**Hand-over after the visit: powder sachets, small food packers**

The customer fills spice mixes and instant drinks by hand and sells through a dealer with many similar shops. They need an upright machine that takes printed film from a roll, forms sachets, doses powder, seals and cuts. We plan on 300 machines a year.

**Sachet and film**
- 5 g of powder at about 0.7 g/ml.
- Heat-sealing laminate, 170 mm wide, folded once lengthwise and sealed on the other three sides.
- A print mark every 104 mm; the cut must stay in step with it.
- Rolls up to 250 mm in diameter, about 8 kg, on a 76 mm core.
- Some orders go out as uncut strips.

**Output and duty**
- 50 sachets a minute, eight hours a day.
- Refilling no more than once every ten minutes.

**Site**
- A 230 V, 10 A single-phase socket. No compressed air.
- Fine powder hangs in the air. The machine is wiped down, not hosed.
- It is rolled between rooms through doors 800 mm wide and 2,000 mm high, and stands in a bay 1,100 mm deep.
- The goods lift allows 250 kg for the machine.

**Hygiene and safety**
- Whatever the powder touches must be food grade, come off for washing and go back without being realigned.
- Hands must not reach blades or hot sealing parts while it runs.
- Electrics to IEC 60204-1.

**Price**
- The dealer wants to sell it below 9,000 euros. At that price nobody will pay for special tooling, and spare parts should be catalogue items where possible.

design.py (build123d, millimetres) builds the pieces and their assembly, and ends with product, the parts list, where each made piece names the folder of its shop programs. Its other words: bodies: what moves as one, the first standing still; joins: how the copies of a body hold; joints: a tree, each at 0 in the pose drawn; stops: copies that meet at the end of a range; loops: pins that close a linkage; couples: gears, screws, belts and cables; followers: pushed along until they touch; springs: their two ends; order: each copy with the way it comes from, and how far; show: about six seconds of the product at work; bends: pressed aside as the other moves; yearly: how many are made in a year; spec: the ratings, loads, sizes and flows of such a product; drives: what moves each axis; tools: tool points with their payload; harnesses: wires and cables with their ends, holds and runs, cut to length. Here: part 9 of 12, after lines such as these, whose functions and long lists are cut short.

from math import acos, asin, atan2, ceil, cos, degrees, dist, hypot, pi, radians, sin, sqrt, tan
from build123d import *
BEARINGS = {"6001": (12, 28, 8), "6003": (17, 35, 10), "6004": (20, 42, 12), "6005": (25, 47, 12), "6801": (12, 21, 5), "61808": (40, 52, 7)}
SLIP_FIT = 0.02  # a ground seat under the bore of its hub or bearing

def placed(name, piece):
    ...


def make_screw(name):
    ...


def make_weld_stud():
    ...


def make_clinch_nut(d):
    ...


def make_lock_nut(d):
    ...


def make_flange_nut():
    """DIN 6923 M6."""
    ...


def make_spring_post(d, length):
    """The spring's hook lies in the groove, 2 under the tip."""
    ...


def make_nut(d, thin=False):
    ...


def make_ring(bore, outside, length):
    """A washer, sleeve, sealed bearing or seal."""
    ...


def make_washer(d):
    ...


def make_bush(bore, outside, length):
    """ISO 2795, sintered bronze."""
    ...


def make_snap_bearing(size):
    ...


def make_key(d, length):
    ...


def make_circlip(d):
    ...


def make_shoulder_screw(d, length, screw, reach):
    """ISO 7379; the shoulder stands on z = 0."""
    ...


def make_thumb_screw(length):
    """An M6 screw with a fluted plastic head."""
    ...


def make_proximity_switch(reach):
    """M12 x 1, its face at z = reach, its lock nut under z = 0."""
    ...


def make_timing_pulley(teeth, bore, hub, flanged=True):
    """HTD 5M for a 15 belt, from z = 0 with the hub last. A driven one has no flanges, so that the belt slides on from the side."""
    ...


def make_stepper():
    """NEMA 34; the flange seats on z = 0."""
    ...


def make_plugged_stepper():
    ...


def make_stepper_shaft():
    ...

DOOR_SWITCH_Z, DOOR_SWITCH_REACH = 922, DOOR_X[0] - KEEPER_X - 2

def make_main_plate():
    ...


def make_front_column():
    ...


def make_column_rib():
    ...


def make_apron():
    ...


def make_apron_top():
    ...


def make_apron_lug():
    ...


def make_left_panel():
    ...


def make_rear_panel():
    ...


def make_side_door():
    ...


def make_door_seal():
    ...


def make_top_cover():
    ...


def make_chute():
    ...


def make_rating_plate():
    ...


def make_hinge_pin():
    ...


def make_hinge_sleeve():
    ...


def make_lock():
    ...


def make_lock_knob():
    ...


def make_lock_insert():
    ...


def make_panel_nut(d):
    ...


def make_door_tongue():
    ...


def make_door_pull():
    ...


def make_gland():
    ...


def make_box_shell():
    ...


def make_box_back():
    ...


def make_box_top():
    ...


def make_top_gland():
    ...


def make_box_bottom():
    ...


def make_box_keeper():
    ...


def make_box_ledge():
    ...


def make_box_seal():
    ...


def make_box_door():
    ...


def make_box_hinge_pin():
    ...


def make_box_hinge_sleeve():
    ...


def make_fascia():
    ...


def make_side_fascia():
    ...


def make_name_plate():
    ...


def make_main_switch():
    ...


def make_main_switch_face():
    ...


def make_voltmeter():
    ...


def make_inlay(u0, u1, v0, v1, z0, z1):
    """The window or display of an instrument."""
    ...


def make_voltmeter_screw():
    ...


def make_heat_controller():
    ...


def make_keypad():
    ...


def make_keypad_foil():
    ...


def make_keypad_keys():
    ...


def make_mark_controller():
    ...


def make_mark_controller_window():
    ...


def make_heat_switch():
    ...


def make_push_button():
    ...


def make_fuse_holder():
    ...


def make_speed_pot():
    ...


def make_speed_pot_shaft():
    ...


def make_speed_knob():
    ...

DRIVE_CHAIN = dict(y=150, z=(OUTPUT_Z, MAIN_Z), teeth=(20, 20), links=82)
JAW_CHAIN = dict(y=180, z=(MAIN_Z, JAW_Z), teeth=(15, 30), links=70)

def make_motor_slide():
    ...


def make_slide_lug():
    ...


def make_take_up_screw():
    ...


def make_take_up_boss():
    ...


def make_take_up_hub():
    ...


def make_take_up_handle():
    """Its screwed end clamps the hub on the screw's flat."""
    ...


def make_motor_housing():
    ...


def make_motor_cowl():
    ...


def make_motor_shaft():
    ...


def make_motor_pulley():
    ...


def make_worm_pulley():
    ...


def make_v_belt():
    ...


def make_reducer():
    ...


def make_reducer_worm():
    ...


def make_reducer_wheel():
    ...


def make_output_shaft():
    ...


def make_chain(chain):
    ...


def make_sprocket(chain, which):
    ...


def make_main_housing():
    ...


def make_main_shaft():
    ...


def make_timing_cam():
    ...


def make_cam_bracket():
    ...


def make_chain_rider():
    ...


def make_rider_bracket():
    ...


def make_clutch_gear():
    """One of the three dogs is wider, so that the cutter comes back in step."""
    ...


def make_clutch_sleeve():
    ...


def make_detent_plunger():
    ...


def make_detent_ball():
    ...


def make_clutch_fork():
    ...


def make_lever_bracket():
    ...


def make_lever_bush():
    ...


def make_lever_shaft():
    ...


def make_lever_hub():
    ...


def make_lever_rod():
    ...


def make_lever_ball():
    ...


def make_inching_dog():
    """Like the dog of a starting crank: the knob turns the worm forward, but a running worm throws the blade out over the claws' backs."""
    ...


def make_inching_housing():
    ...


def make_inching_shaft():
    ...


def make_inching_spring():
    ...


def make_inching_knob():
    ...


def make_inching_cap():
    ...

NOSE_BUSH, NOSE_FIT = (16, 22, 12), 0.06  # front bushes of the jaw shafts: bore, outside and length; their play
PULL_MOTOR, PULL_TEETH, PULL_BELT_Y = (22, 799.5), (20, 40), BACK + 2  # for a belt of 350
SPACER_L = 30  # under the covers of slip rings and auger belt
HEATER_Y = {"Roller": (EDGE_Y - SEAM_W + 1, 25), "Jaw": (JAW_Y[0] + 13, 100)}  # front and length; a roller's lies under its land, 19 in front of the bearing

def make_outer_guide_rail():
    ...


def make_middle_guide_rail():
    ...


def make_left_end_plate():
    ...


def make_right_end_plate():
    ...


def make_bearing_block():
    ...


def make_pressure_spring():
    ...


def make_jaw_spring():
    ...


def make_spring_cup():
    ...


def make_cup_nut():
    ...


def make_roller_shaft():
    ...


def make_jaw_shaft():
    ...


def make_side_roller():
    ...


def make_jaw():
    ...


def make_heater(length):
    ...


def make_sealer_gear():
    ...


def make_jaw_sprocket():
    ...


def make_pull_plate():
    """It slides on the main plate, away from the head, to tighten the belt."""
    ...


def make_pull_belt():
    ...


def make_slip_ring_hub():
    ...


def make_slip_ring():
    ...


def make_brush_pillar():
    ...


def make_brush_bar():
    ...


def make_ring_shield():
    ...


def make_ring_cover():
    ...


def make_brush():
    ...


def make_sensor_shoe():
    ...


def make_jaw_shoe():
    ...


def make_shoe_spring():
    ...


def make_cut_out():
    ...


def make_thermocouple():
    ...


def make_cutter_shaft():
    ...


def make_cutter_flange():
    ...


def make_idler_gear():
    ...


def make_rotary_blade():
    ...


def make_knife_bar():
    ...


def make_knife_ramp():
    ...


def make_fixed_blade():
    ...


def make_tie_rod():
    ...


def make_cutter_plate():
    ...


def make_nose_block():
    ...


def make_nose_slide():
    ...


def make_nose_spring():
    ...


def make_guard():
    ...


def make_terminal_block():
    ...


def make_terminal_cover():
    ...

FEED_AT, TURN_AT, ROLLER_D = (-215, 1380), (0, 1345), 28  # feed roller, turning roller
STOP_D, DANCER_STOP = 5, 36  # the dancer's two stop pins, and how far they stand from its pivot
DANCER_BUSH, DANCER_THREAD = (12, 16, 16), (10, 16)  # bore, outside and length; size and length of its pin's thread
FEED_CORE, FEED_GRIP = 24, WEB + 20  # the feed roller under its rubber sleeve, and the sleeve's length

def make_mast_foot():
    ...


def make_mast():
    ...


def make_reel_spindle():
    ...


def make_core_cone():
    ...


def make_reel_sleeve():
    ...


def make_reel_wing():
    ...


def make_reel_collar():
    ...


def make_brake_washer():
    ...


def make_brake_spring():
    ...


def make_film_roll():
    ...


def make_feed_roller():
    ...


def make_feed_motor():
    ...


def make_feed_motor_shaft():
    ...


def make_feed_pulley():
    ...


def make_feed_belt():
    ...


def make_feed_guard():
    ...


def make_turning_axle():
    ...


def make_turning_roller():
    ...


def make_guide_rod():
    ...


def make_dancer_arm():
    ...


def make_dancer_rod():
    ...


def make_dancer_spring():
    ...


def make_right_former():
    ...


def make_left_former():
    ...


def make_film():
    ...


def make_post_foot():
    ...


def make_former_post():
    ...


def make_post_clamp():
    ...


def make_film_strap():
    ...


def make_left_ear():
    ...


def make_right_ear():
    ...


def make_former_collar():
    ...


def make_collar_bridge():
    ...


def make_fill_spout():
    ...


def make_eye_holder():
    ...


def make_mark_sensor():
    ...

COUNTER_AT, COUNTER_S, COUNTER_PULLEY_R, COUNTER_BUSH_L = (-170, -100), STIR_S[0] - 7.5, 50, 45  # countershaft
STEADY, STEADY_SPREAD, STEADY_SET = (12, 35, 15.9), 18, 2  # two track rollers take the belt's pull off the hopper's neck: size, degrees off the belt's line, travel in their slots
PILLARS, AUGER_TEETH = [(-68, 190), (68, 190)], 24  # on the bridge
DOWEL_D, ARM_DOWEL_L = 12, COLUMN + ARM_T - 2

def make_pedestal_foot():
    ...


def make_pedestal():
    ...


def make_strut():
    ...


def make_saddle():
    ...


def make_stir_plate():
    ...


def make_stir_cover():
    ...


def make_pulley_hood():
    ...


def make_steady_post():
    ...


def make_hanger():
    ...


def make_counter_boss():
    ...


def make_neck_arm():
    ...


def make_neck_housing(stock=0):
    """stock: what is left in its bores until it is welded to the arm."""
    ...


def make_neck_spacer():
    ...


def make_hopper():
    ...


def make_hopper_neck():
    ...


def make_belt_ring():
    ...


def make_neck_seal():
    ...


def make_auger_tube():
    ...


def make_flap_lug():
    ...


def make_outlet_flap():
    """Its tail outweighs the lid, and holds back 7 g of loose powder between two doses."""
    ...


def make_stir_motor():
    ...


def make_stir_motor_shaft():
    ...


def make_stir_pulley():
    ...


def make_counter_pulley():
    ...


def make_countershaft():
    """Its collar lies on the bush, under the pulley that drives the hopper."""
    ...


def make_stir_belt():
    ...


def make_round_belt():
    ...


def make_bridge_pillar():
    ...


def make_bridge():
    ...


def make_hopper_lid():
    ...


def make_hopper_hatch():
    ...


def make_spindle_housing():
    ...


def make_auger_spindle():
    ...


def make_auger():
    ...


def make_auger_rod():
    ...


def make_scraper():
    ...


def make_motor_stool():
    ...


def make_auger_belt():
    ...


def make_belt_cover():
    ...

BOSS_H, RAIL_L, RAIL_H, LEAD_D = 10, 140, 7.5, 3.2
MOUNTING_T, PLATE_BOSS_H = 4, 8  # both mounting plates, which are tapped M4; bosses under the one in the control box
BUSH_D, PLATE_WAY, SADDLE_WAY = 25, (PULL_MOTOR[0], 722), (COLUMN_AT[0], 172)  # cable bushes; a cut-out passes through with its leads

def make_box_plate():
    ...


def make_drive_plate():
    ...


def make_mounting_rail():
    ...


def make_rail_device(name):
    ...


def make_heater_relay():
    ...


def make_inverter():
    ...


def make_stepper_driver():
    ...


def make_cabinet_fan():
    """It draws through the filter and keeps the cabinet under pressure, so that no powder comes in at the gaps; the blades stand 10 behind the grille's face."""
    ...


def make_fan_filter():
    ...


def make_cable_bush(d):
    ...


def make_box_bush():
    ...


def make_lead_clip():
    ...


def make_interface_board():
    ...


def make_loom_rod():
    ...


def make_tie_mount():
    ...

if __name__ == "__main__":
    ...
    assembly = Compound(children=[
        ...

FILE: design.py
        *placed("Washer M12", make_ring(13, 24, 2.5)),  # Washer M12
        *placed("Plate nut", make_nut(12)),  # Plate nut
        *placed("Front column", make_front_column()),  # Front column
        *placed("Column rib", make_column_rib()),  # Column rib
        *placed("Apron", make_apron()),  # Apron
        *placed("Apron top", make_apron_top()),  # Apron top
        *placed("Apron lug", make_apron_lug()),  # Apron lug
        *placed("Left panel", make_left_panel()),  # Left panel
        *placed("Rear panel", make_rear_panel()),  # Rear panel
        *placed("Side door", make_side_door()),  # Side door
        *placed("Top cover", make_top_cover()),  # Top cover
        *placed("Chute", make_chute()),  # Chute
        *placed("Rating plate", make_rating_plate()),  # Rating plate
        *placed("Door seal", make_door_seal()),  # Door seal
        *placed("Cap screw M5x16", make_screw("Cap screw M5x16")),  # Cap screw M5x16
        *placed("Button screw M5x8", make_screw("Button screw M5x8")),  # Button screw M5x8
        *placed("Clinch nut M5", make_clinch_nut(5)),  # Clinch nut M5
        *placed("Door hinge pin", make_hinge_pin()),  # Door hinge pin
        *placed("Door hinge sleeve", make_hinge_sleeve()),  # Door hinge sleeve
        *placed("Door lock", make_lock()),  # Door lock
        *placed("Door lock knob", make_lock_knob()),  # Door lock knob
        *placed("Box lock insert", make_lock_insert()),  # Box lock insert
        *placed("Door lock nut", make_panel_nut(19)),  # Door lock nut
        *placed("Door tongue", make_door_tongue()),  # Door tongue
        *placed("Button screw M4x8", make_screw("Button screw M4x8")),  # Button screw M4x8
        *placed("Door pull", make_door_pull()),  # Door pull
        *placed("Button screw M5x10", make_screw("Button screw M5x10")),  # Button screw M5x10
        *placed("Mains gland", make_gland()),  # Mains gland
        *placed("Gland nut", make_panel_nut(16)),  # Gland nut
        *placed("Box shell", make_box_shell()),  # Box shell
        *placed("Box back", make_box_back()),  # Box back
        *placed("Box top", make_box_top()),  # Box top
        *placed("Box bottom", make_box_bottom()),  # Box bottom
        *placed("Box keeper", make_box_keeper()),  # Box keeper
        *placed("Box ledge", make_box_ledge()),  # Box ledge
        *placed("Box seal", make_box_seal()),  # Box seal
        *placed("Box door", make_box_door()),  # Box door
        *placed("Fascia", make_fascia()),  # Fascia
        *placed("Side fascia", make_side_fascia()),  # Side fascia
        *placed("Name plate", make_name_plate()),  # Name plate
        *placed("Box bolt", make_screw("Box bolt")),  # Box bolt
        *placed("Lock nut M8", make_lock_nut(8)),  # Lock nut M8
        *placed("Fascia screw", make_screw("Fascia screw")),  # Fascia screw
        *placed("Clinch nut M4", make_clinch_nut(4)),  # Clinch nut M4
        *placed("Box hinge pin", make_box_hinge_pin()),  # Box hinge pin
        *placed("Box hinge sleeve", make_box_hinge_sleeve()),  # Box hinge sleeve
        *placed("Stop button", make_push_button()),  # Stop button
        *placed("Start button", make_push_button()),  # Start button
        *placed("Button nut", make_panel_nut(22)),  # Button nut
        *placed("Fuse holder", make_fuse_holder()),  # Fuse holder
        *placed("Fuse nut", make_panel_nut(16)),  # Fuse nut
        *placed("Heat switch", make_heat_switch()),  # Heat switch
        *placed("Main switch", make_main_switch()),  # Main switch
        *placed("Main switch face", make_main_switch_face()),  # Main switch face
        *placed("Voltmeter", make_voltmeter()),  # Voltmeter
        *placed("Voltmeter glass", make_inlay(-32, 32, -16, 32, 5, 7)),  # Voltmeter glass
        *placed("Voltmeter screw", make_voltmeter_screw()),  # Voltmeter screw
        *placed("Heat controller", make_heat_controller()),  # Heat controller
        *placed("Heat display", make_inlay(-29, 29, -12, 30, 9, 11)),  # Heat display
        *placed("Keypad", make_keypad()),  # Keypad
        *placed("Keypad foil", make_keypad_foil()),  # Keypad foil
        *placed("Keypad display", make_inlay(-35, 35, 20, 37, 13, 14.3)),  # Keypad display
        *placed("Keypad keys", make_keypad_keys()),  # Keypad keys
        *placed("Mark controller", make_mark_controller()),  # Mark controller
        *placed("Mark controller window", make_mark_controller_window()),  # Mark controller window
        *placed("Speed pot", make_speed_pot()),  # Speed pot
        *placed("Speed pot shaft", make_speed_pot_shaft()),  # Speed pot shaft
        *placed("Speed pot nut", make_panel_nut(10)),  # Speed pot nut
        *placed("Speed knob", make_speed_knob()),  # Speed knob
        *placed("Sensor gland", make_gland()),  # Sensor gland
        *placed("Top gland", make_top_gland()),  # Top gland
        *placed("Motor slide", make_motor_slide()),  # Motor slide
        *placed("Slide lug", make_slide_lug()),  # Slide lug
        *placed("Take-up screw", make_take_up_screw()),  # Take-up screw
        *placed("Take-up washer", make_ring(12.2, 24, 1.5)),  # Take-up washer
        *placed("Small clip", make_circlip(12)),  # Small clip
        *placed("Take-up boss", make_take_up_boss()),  # Take-up boss
        *placed("Take-up hub", make_take_up_hub()),  # Take-up hub
        *placed("Take-up handle", make_take_up_handle()),  # Take-up handle
        *placed("Slide pin", make_shoulder_screw(8, 8.2, 6, 11)),  # Slide pin
        *placed("Motor", make_motor_housing()),  # Motor
        *placed("Motor cowl", make_motor_cowl()),  # Motor cowl
        *placed("Motor shaft", make_motor_shaft()),  # Motor shaft
        *placed("Motor stud", make_screw("Motor stud")),  # Motor stud
        *placed("Motor nut", make_lock_nut(6)),  # Motor nut
        *placed("Motor pulley", make_motor_pulley()),  # Motor pulley
        *placed("Set screw M5x6", make_screw("Set screw M5x6")),  # Set screw M5x6
        *placed("Reducer", make_reducer()),  # Reducer
        *placed("Reducer worm", make_reducer_worm()),  # Reducer worm
        *placed("Reducer wheel", make_reducer_wheel()),  # Reducer wheel
        *placed("Reducer screw", make_screw("Reducer screw")),  # Reducer screw
        *placed("Worm pulley", make_worm_pulley()),  # Worm pulley
        *placed("V-belt", make_v_belt()),  # V-belt
        *placed("Output shaft", make_output_shaft()),  # Output shaft
        *placed("Wheel key", make_key(18, 50)),  # Wheel key
        *placed("Output clip", make_circlip(18)),  # Output clip
        *placed("Output sprocket", make_sprocket(DRIVE_CHAIN, 0)),  # Output sprocket
        *placed("Drive chain", make_chain(DRIVE_CHAIN)),  # Drive chain
        *placed("Main housing", make_main_housing()),  # Main housing
        *placed("Main bearing", make_ring(*BEARINGS["6004"])),  # Main bearing
        *placed("Main shaft", make_main_shaft()),  # Main shaft
        *placed("Main clip", make_circlip(20)),  # Main clip
        *placed("Feather key", make_key(20, 40)),  # Feather key
        *placed("Main sprocket", make_sprocket(DRIVE_CHAIN, 1)),  # Main sprocket
        *placed("Small sprocket", make_sprocket(JAW_CHAIN, 0)),  # Small sprocket
        *placed("Set screw M5x5", make_screw("Set screw M5x5")),  # Set screw M5x5
        *placed("Jaw chain", make_chain(JAW_CHAIN)),  # Jaw chain
        *placed("Timing cam", make_timing_cam()),  # Timing cam
        *placed("Cam bracket", make_cam_bracket()),  # Cam bracket
        *placed("Cam bracket screw", make_screw("Cam bracket screw")),  # Cam bracket screw
        *placed("Cam switch", make_proximity_switch(17)),  # Cam switch
        *placed("Chain rider", make_chain_rider()),  # Chain rider
        *placed("Rider bracket", make_rider_bracket()),  # Rider bracket
        *placed("Cap screw M6x12", make_screw("Cap screw M6x12")),  # Cap screw M6x12
        *placed("Washer M6", make_washer(6)),  # Washer M6
        *placed("Clutch gear", make_clutch_gear()),  # Clutch gear
        *placed("Clutch bush", make_bush(20, 26, 28)),  # Clutch bush
        *placed("Clutch sleeve", make_clutch_sleeve()),  # Clutch sleeve
        *placed("Detent plunger", make_detent_plunger()),  # Detent plunger
        *placed("Detent ball", make_detent_ball()),  # Detent ball
        *placed("Clutch fork", make_clutch_fork()),  # Clutch fork
        *placed("Fork pin", make_ring(0, 6, 16)),  # Fork pin
        *placed("Fork screw", make_screw("Fork screw")),  # Fork screw
        *placed("Lever bracket", make_lever_bracket()),  # Lever bracket
        *placed("Cap screw M6x20", make_screw("Cap screw M6x20")),  # Cap screw M6x20
        *placed("Lever bush", make_lever_bush()),  # Lever bush
        *placed("Lever shaft", make_lever_shaft()),  # Lever shaft
        *placed("Lever hub", make_lever_hub()),  # Lever hub
        *placed("Lever rod", make_lever_rod()),  # Lever rod
        *placed("Lever ball", make_lever_ball()),  # Lever ball
        *placed("Inching dog", make_inching_dog()),  # Inching dog
        *placed("Inching housing", make_inching_housing()),  # Inching housing
        *placed("Inching screw", make_screw("Inching screw")),  # Inching screw

        *placed("Inching shaft", make_inching_shaft()),  # Inching shaft
        *placed("Inching spring", make_inching_spring()),  # Inching spring
        *placed("Inching knob", make_inching_knob()),  # Inching knob
        *placed("Inching cap", make_inching_cap()),  # Inching cap
        *placed("Knob screw", make_screw("Knob screw")),  # Knob screw
        *placed("Main plate", make_main_plate()),  # Main plate
        *placed("Outer guide rail", make_outer_guide_rail()),  # Outer guide rail
        *placed("Middle guide rail", make_middle_guide_rail()),  # Middle guide rail
        *placed("Cap screw M8x25", make_screw("Cap screw M8x25")),  # Cap screw M8x25
        *placed("Left end plate", make_left_end_plate()),  # Left end plate
        *placed("Right end plate", make_right_end_plate()),  # Right end plate
        *placed("Right end screw", make_screw("Right end screw")),  # Right end screw
        *placed("Bearing block", make_bearing_block()),  # Bearing block
        *placed("Sealer bearing", make_snap_bearing("6005")),  # Sealer bearing
        *placed("Pressure spring", make_pressure_spring()),  # Pressure spring
        *placed("Jaw spring", make_jaw_spring()),  # Jaw spring
        *placed("Spring cup", make_spring_cup()),  # Spring cup
        *placed("Cup nut", make_cup_nut()),  # Cup nut
        *placed("Roller shaft", make_roller_shaft()),  # Roller shaft
        *placed("Jaw shaft", make_jaw_shaft()),  # Jaw shaft
        *placed("Sealer clip", make_circlip(25)),  # Sealer clip
        *placed("Side roller", make_side_roller()),  # Side roller
        *placed("Roller key", make_key(25, 22)),  # Roller key
        *placed("Set screw M5x8", make_screw("Set screw M5x8")),  # Set screw M5x8
        *placed("Jaw", make_jaw()),  # Jaw
        *placed("Jaw screw", make_screw("Jaw screw")),  # Jaw screw
        *placed("Roller heater", make_heater(HEATER_Y["Roller"][1])),  # Roller heater
        *placed("Jaw heater", make_heater(HEATER_Y["Jaw"][1])),  # Jaw heater
        *placed("Heater screw", make_screw("Heater screw")),  # Heater screw
        *placed("Sealer gear", make_sealer_gear()),  # Sealer gear
        *placed("Gear key", make_key(20, 22)),  # Gear key
        *placed("Jaw sprocket", make_jaw_sprocket()),  # Jaw sprocket
        *placed("Sprocket key", make_key(20, 18)),  # Sprocket key
        *placed("Roller pulley", make_timing_pulley(PULL_TEETH[1], 20, 40, flanged=False)),  # Roller pulley
        *placed("Pulley key", make_key(20, 22)),  # Pulley key
        *placed("Pull stepper", make_stepper()),  # Pull stepper
        *placed("Pull stepper shaft", make_stepper_shaft()),  # Pull stepper shaft
        *placed("Pull plate", make_pull_plate()),  # Pull plate
        *placed("Pull pulley", make_timing_pulley(PULL_TEETH[0], 14, 28)),  # Pull pulley
        *placed("Pull belt", make_pull_belt()),  # Pull belt
        *placed("Slip ring hub", make_slip_ring_hub()),  # Slip ring hub
        *placed("Slip ring", make_slip_ring()),  # Slip ring
        *placed("Slip ring screw", make_screw("Slip ring screw")),  # Slip ring screw
        *placed("Ring terminal", make_screw("Ring terminal")),  # Ring terminal
        *placed("Brush pillar", make_brush_pillar()),  # Brush pillar
        *placed("Brush bar", make_brush_bar()),  # Brush bar
        *placed("Brush bar screw", make_screw("Brush bar screw")),  # Brush bar screw
        *placed("Ring shield", make_ring_shield()),  # Ring shield
        *placed("Ring cover", make_ring_cover()),  # Ring cover
        *placed("Ring cover screw", make_screw("Ring cover screw")),  # Ring cover screw
        *placed("Brush", make_brush()),  # Brush
        *placed("Sensor shoe", make_sensor_shoe()),  # Sensor shoe
        *placed("Jaw shoe", make_jaw_shoe()),  # Jaw shoe
        *placed("Shoe screw", make_shoulder_screw(6, 8.2, 5, 9.5)),  # Shoe screw
        *placed("Thermocouple", make_thermocouple()),  # Thermocouple
        *placed("Shoe post", make_spring_post(4, 8)),  # Shoe post
        *placed("Rail post", make_spring_post(4, 16)),  # Rail post
        *placed("Shoe spring", make_shoe_spring()),  # Shoe spring
        *placed("Cut-out", make_cut_out()),  # Cut-out
        *placed("Cutter shaft", make_cutter_shaft()),  # Cutter shaft
        *placed("Cutter flange", make_cutter_flange()),  # Cutter flange
        *placed("Cutter bearing", make_ring(*BEARINGS["6003"])),  # Cutter bearing
        *placed("Button screw M6x16", make_screw("Button screw M6x16")),  # Button screw M6x16
        *placed("Cutter gear", make_sealer_gear()),  # Cutter gear
        *placed("Idler gear", make_idler_gear()),  # Idler gear
        *placed("Idler bush", make_bush(16, 22, 30)),  # Idler bush
        *placed("Idler pin", make_shoulder_screw(16, 30.2, 12, 18)),  # Idler pin
        *placed("Idler nut", make_nut(12, thin=True)),  # Idler nut
        *placed("Rotary blade", make_rotary_blade()),  # Rotary blade
        *placed("Rotary blade screw", make_screw("Rotary blade screw")),  # Rotary blade screw
        *placed("Knife bar", make_knife_bar()),  # Knife bar
        *placed("Fixed blade", make_fixed_blade()),  # Fixed blade
        *placed("Jack screw", make_screw("Jack screw")),  # Jack screw
        *placed("Knife ramp", make_knife_ramp()),  # Knife ramp
        *placed("Tie rod", make_tie_rod()),  # Tie rod
        *placed("Cutter plate", make_cutter_plate()),  # Cutter plate
        *placed("Nose block", make_nose_block()),  # Nose block
        *placed("Nose slide", make_nose_slide()),  # Nose slide
        *placed("Nose bush", make_bush(*NOSE_BUSH)),  # Nose bush
        *placed("Nose spring", make_nose_spring()),  # Nose spring
        *placed("Nose screw", make_screw("Nose screw")),  # Nose screw
        *placed("Guard", make_guard()),  # Guard
        *placed("Terminal block", make_terminal_block()),  # Terminal block
        *placed("Terminal cover", make_terminal_cover()),  # Terminal cover
        *placed("Button screw M4x10", make_screw("Button screw M4x10")),  # Button screw M4x10
        *placed("Mast foot", make_mast_foot()),  # Mast foot
        *placed("Cap screw M6x25", make_screw("Cap screw M6x25")),  # Cap screw M6x25
        *placed("Mast", make_mast()),  # Mast
        *placed("Mast screw", make_screw("Mast screw")),  # Mast screw
        *placed("Rod screw", make_screw("Rod screw")),  # Rod screw
        *placed("Reel spindle", make_reel_spindle()),  # Reel spindle
        *placed("Spindle nut", make_nut(16)),  # Spindle nut
        *placed("Core cone", make_core_cone()),  # Core cone
        *placed("Reel wing", make_reel_wing()),  # Reel wing
        *placed("Cone screw", make_screw("Cone screw")),  # Cone screw
        *placed("Reel sleeve", make_reel_sleeve()),  # Reel sleeve
        *placed("Reel bush", make_bush(20, 26, 40)),  # Reel bush
        *placed("Reel collar", make_reel_collar()),  # Reel collar
        *placed("Collar screw", make_screw("Collar screw")),  # Collar screw
        *placed("Brake washer", make_brake_washer()),  # Brake washer
        *placed("Brake spring", make_brake_spring()),  # Brake spring
        *placed("Film roll", make_film_roll()),  # Film roll
        *placed("Film", make_film()),  # Film
        *placed("Feed roller", make_feed_roller()),  # Feed roller
        *placed("Feed sleeve", make_ring(FEED_CORE, ROLLER_D, FEED_GRIP)),  # Feed sleeve
        *placed("Feed bearing", make_snap_bearing("6001")),  # Feed bearing
        *placed("Feed motor", make_feed_motor()),  # Feed motor
        *placed("Feed motor shaft", make_feed_motor_shaft()),  # Feed motor shaft
        *placed("Feed motor screw", make_screw("Feed motor screw")),  # Feed motor screw
        *placed("Feed pulley", make_feed_pulley()),  # Feed pulley
        *placed("Feed pulley screw", make_screw("Feed pulley screw")),  # Feed pulley screw
        *placed("Feed belt", make_feed_belt()),  # Feed belt
        *placed("Feed guard", make_feed_guard()),  # Feed guard
        *placed("Turning axle", make_turning_axle()),  # Turning axle
        *placed("Turning roller", make_turning_roller()),  # Turning roller
        *placed("Turning bearing", make_ring(*BEARINGS["6801"])),  # Turning bearing
        *placed("Guide rod", make_guide_rod()),  # Guide rod
        *placed("Dancer arm", make_dancer_arm()),  # Dancer arm
        *placed("Dancer rod", make_dancer_rod()),  # Dancer rod
        *placed("Shoulder screw 12x16", make_shoulder_screw(DANCER_BUSH[0], DANCER_BUSH[2] + 0.2, *DANCER_THREAD)),  # Shoulder screw 12x16
        *placed("Dancer bush", make_bush(*DANCER_BUSH)),  # Dancer bush
        *placed("Dancer stop", make_ring(3.2, STOP_D, 20)),  # Dancer stop
        *placed("Anchor post", make_spring_post(5, 20)),  # Anchor post
        *placed("Tail post", make_spring_post(5, 11)),  # Tail post
        *placed("Dancer spring", make_dancer_spring()),  # Dancer spring
        *placed("Dancer switch", make_proximity_switch(21)),  # Dancer switch
        *placed("Eye holder", make_eye_holder()),  # Eye holder
        *placed("Mark sensor", make_mark_sensor()),  # Mark sensor
        *placed("Sensor screw", make_screw("Sensor screw")),  # Sensor screw
        *placed("Post foot", make_post_foot()),  # Post foot
        *placed("Post foot screw", make_screw("Post foot screw")),  # Post foot screw
        *placed("Post screw", make_screw("Post screw")),  # Post screw
        *placed("Former post", make_former_post()),  # Former post
        *placed("Post clamp", make_post_clamp()),  # Post clamp
        *placed("Clamp screw", make_screw("Clamp screw")),  # Clamp screw
        *placed("Former knob", make_thumb_screw(16)),  # Former knob
        *placed("Film strap", make_film_strap()),  # Film strap
        *placed("Left former", make_left_former()),  # Left former
        *placed("Right former", make_right_former()),  # Right former
        *placed("Left ear", make_left_ear()),  # Left ear
        *placed("Right ear", make_right_ear()),  # Right ear
        *placed("Former collar", make_former_collar()),  # Former collar
        *placed("Collar bridge", make_collar_bridge()),  # Collar bridge
        *placed("Fill spout", make_fill_spout()),  # Fill spout
        *placed("Pedestal foot", make_pedestal_foot()),  # Pedestal foot
        *placed("Pedestal", make_pedestal()),  # Pedestal
        *placed("Strut", make_strut()),  # Strut
        *placed("Saddle", make_saddle()),  # Saddle
        *placed("Pedestal screw", make_screw("Pedestal screw")),  # Pedestal screw
        *placed("Neck arm", make_neck_arm()),  # Neck arm
        *placed("Arm sleeve", make_ring(8.5, DOWEL_D - SLIP_FIT, ARM_DOWEL_L)),  # Arm sleeve
        *placed("Arm bolt", make_screw("Arm bolt")),  # Arm bolt
        *placed("Washer M8", make_washer(8)),  # Washer M8
        *placed("Neck housing", make_neck_housing()),  # Neck housing
        *placed("Neck spacer", make_neck_spacer()),  # Neck spacer
        *placed("Neck bearing", make_ring(*BEARINGS["61808"])),  # Neck bearing
        *placed("Hopper", make_hopper()),  # Hopper
        *placed("Hopper neck", make_hopper_neck()),  # Hopper neck
        *placed("Belt ring", make_belt_ring()),  # Belt ring
        *placed("Neck clip", make_circlip(40)),  # Neck clip
        *placed("Neck seal", make_neck_seal()),  # Neck seal
        *placed("Auger tube", make_auger_tube()),  # Auger tube
        *placed("Flap lug", make_flap_lug()),  # Flap lug
        *placed("Outlet flap", make_outlet_flap()),  # Outlet flap
        *placed("Tube knob", make_thumb_screw(10)),  # Tube knob
        *placed("Stir plate", make_stir_plate()),  # Stir plate
        *placed("Hanger", make_hanger()),  # Hanger
        *placed("Stir motor", make_stir_motor()),  # Stir motor
        *placed("Stir motor shaft", make_stir_motor_shaft()),  # Stir motor shaft
        *placed("Stir motor screw", make_screw("Stir motor screw")),  # Stir motor screw
        *placed("Stir pulley", make_stir_pulley()),  # Stir pulley
        *placed("Stir belt", make_stir_belt()),  # Stir belt
        *placed("Counter boss", make_counter_boss()),  # Counter boss
        *placed("Counter bush", make_bush(14, 20, COUNTER_BUSH_L)),  # Counter bush
        *placed("Countershaft", make_countershaft()),  # Countershaft
        *placed("Counter key", make_key(14, 18)),  # Counter key
        *placed("Counter pulley", make_counter_pulley()),  # Counter pulley
        *placed("Round belt", make_round_belt()),  # Round belt
        *placed("Steady post", make_steady_post()),  # Steady post
        *placed("Steady roller", make_ring(*STEADY)),  # Steady roller
        *placed("Stir cover", make_stir_cover()),  # Stir cover
        *placed("Pulley hood", make_pulley_hood()),  # Pulley hood
        *placed("Bridge pillar", make_bridge_pillar()),  # Bridge pillar
        *placed("Bridge", make_bridge()),  # Bridge
        *placed("Hopper lid", make_hopper_lid()),  # Hopper lid
        *placed("Hopper hatch", make_hopper_hatch()),  # Hopper hatch
        *placed("Hatch hinge pin", make_hinge_pin()),  # Hatch hinge pin
        *placed("Hatch hinge sleeve", make_hinge_sleeve()),  # Hatch hinge sleeve
        *placed("Spindle housing", make_spindle_housing()),  # Spindle housing
        *placed("Spindle housing screw", make_screw("Spindle housing screw")),  # Spindle housing screw
        *placed("Auger bearing", make_ring(*BEARINGS["6001"])),  # Auger bearing
        *placed("Auger seal", make_ring(16, 28, 7)),  # Auger seal
        *placed("Auger spindle", make_auger_spindle()),  # Auger spindle
        *placed("Auger", make_auger()),  # Auger
        *placed("Auger rod", make_auger_rod()),  # Auger rod
        *placed("Auger pin", make_ring(0, 4, 20)),  # Auger pin
        *placed("Scraper", make_scraper()),  # Scraper
        *placed("Scraper screw", make_screw("Scraper screw")),  # Scraper screw
        *placed("Motor stool", make_motor_stool()),  # Motor stool
        *placed("Auger stepper", make_plugged_stepper()),  # Auger stepper
        *placed("Auger stepper shaft", make_stepper_shaft()),  # Auger stepper shaft
        *placed("Stepper pulley", make_timing_pulley(AUGER_TEETH, 14, 30)),  # Stepper pulley
        *placed("Auger pulley", make_timing_pulley(AUGER_TEETH, 12, 30, flanged=False)),  # Auger pulley
        *placed("Auger belt", make_auger_belt()),  # Auger belt
        *placed("Belt cover", make_belt_cover()),  # Belt cover
        *placed("Cover spacer", make_ring(5.3, 10, SPACER_L)),  # Cover spacer
        *placed("Button screw M5x40", make_screw("Button screw M5x40")),  # Button screw M5x40
        *placed("Box plate", make_box_plate()),  # Box plate
        *placed("Plate boss", make_ring(5, 10, PLATE_BOSS_H)),  # Plate boss
        *placed("Drive plate", make_drive_plate()),  # Drive plate
        *placed("Drive plate stud", make_weld_stud()),  # Drive plate stud
        *placed("Drive plate nut", make_flange_nut()),  # Drive plate nut
        *placed("Mounting rail", make_mounting_rail()),  # Mounting rail
        *placed("Rail screw", make_screw("Rail screw")),  # Rail screw
        *placed("Control supply", make_rail_device("Control supply")),  # Control supply
        *placed("Contactor", make_rail_device("Contactor")),  # Contactor
        *placed("Feed relay", make_rail_device("Feed relay")),  # Feed relay
        *placed("Box terminals", make_rail_device("Box terminals")),  # Box terminals
        *placed("Stepper supply", make_rail_device("Stepper supply")),  # Stepper supply
        *placed("Breaker", make_rail_device("Breaker")),  # Breaker
        *placed("Mains terminals", make_rail_device("Mains terminals")),  # Mains terminals
        *placed("End stop", make_rail_device("End stop")),  # End stop
        *placed("Heater relay", make_heater_relay()),  # Heater relay
        *placed("Inverter", make_inverter()),  # Inverter
        *placed("Stepper driver", make_stepper_driver()),  # Stepper driver
        *placed("Door switch", make_proximity_switch(DOOR_SWITCH_REACH)),  # Door switch
        *placed("Cabinet fan", make_cabinet_fan()),  # Cabinet fan
        *placed("Fan filter", make_fan_filter()),  # Fan filter
        *placed("Fan screw", make_screw("Fan screw")),  # Fan screw
        *placed("Cable bush", make_cable_bush(BUSH_D)),  # Cable bush
        *placed("Lead clip", make_lead_clip()),  # Lead clip
        *placed("Lead clip screw", make_screw("Lead clip screw")),  # Lead clip screw
        *placed("Box bush", make_box_bush()),  # Box bush
        *placed("Earth stud", make_weld_stud()),  # Earth stud
        *placed("Fascia stud", make_weld_stud()),  # Fascia stud
        *placed("Earth nut", make_nut(6)),  # Earth nut
        *placed("Earth lock nut", make_lock_nut(6)),  # Earth lock nut
        *placed("Interface board", make_interface_board()),  # Interface board
        *placed("Board boss", make_ring(3, 6, BOSS_H)),  # Board boss
        *placed("Board screw", make_screw("Board screw")),  # Board screw
        *placed("Loom rod", make_loom_rod()),  # Loom rod
        *placed("Tie mount", make_tie_mount()),  # Tie mount
        *placed("Tie base", make_tie_mount()),  # Tie base
    ])
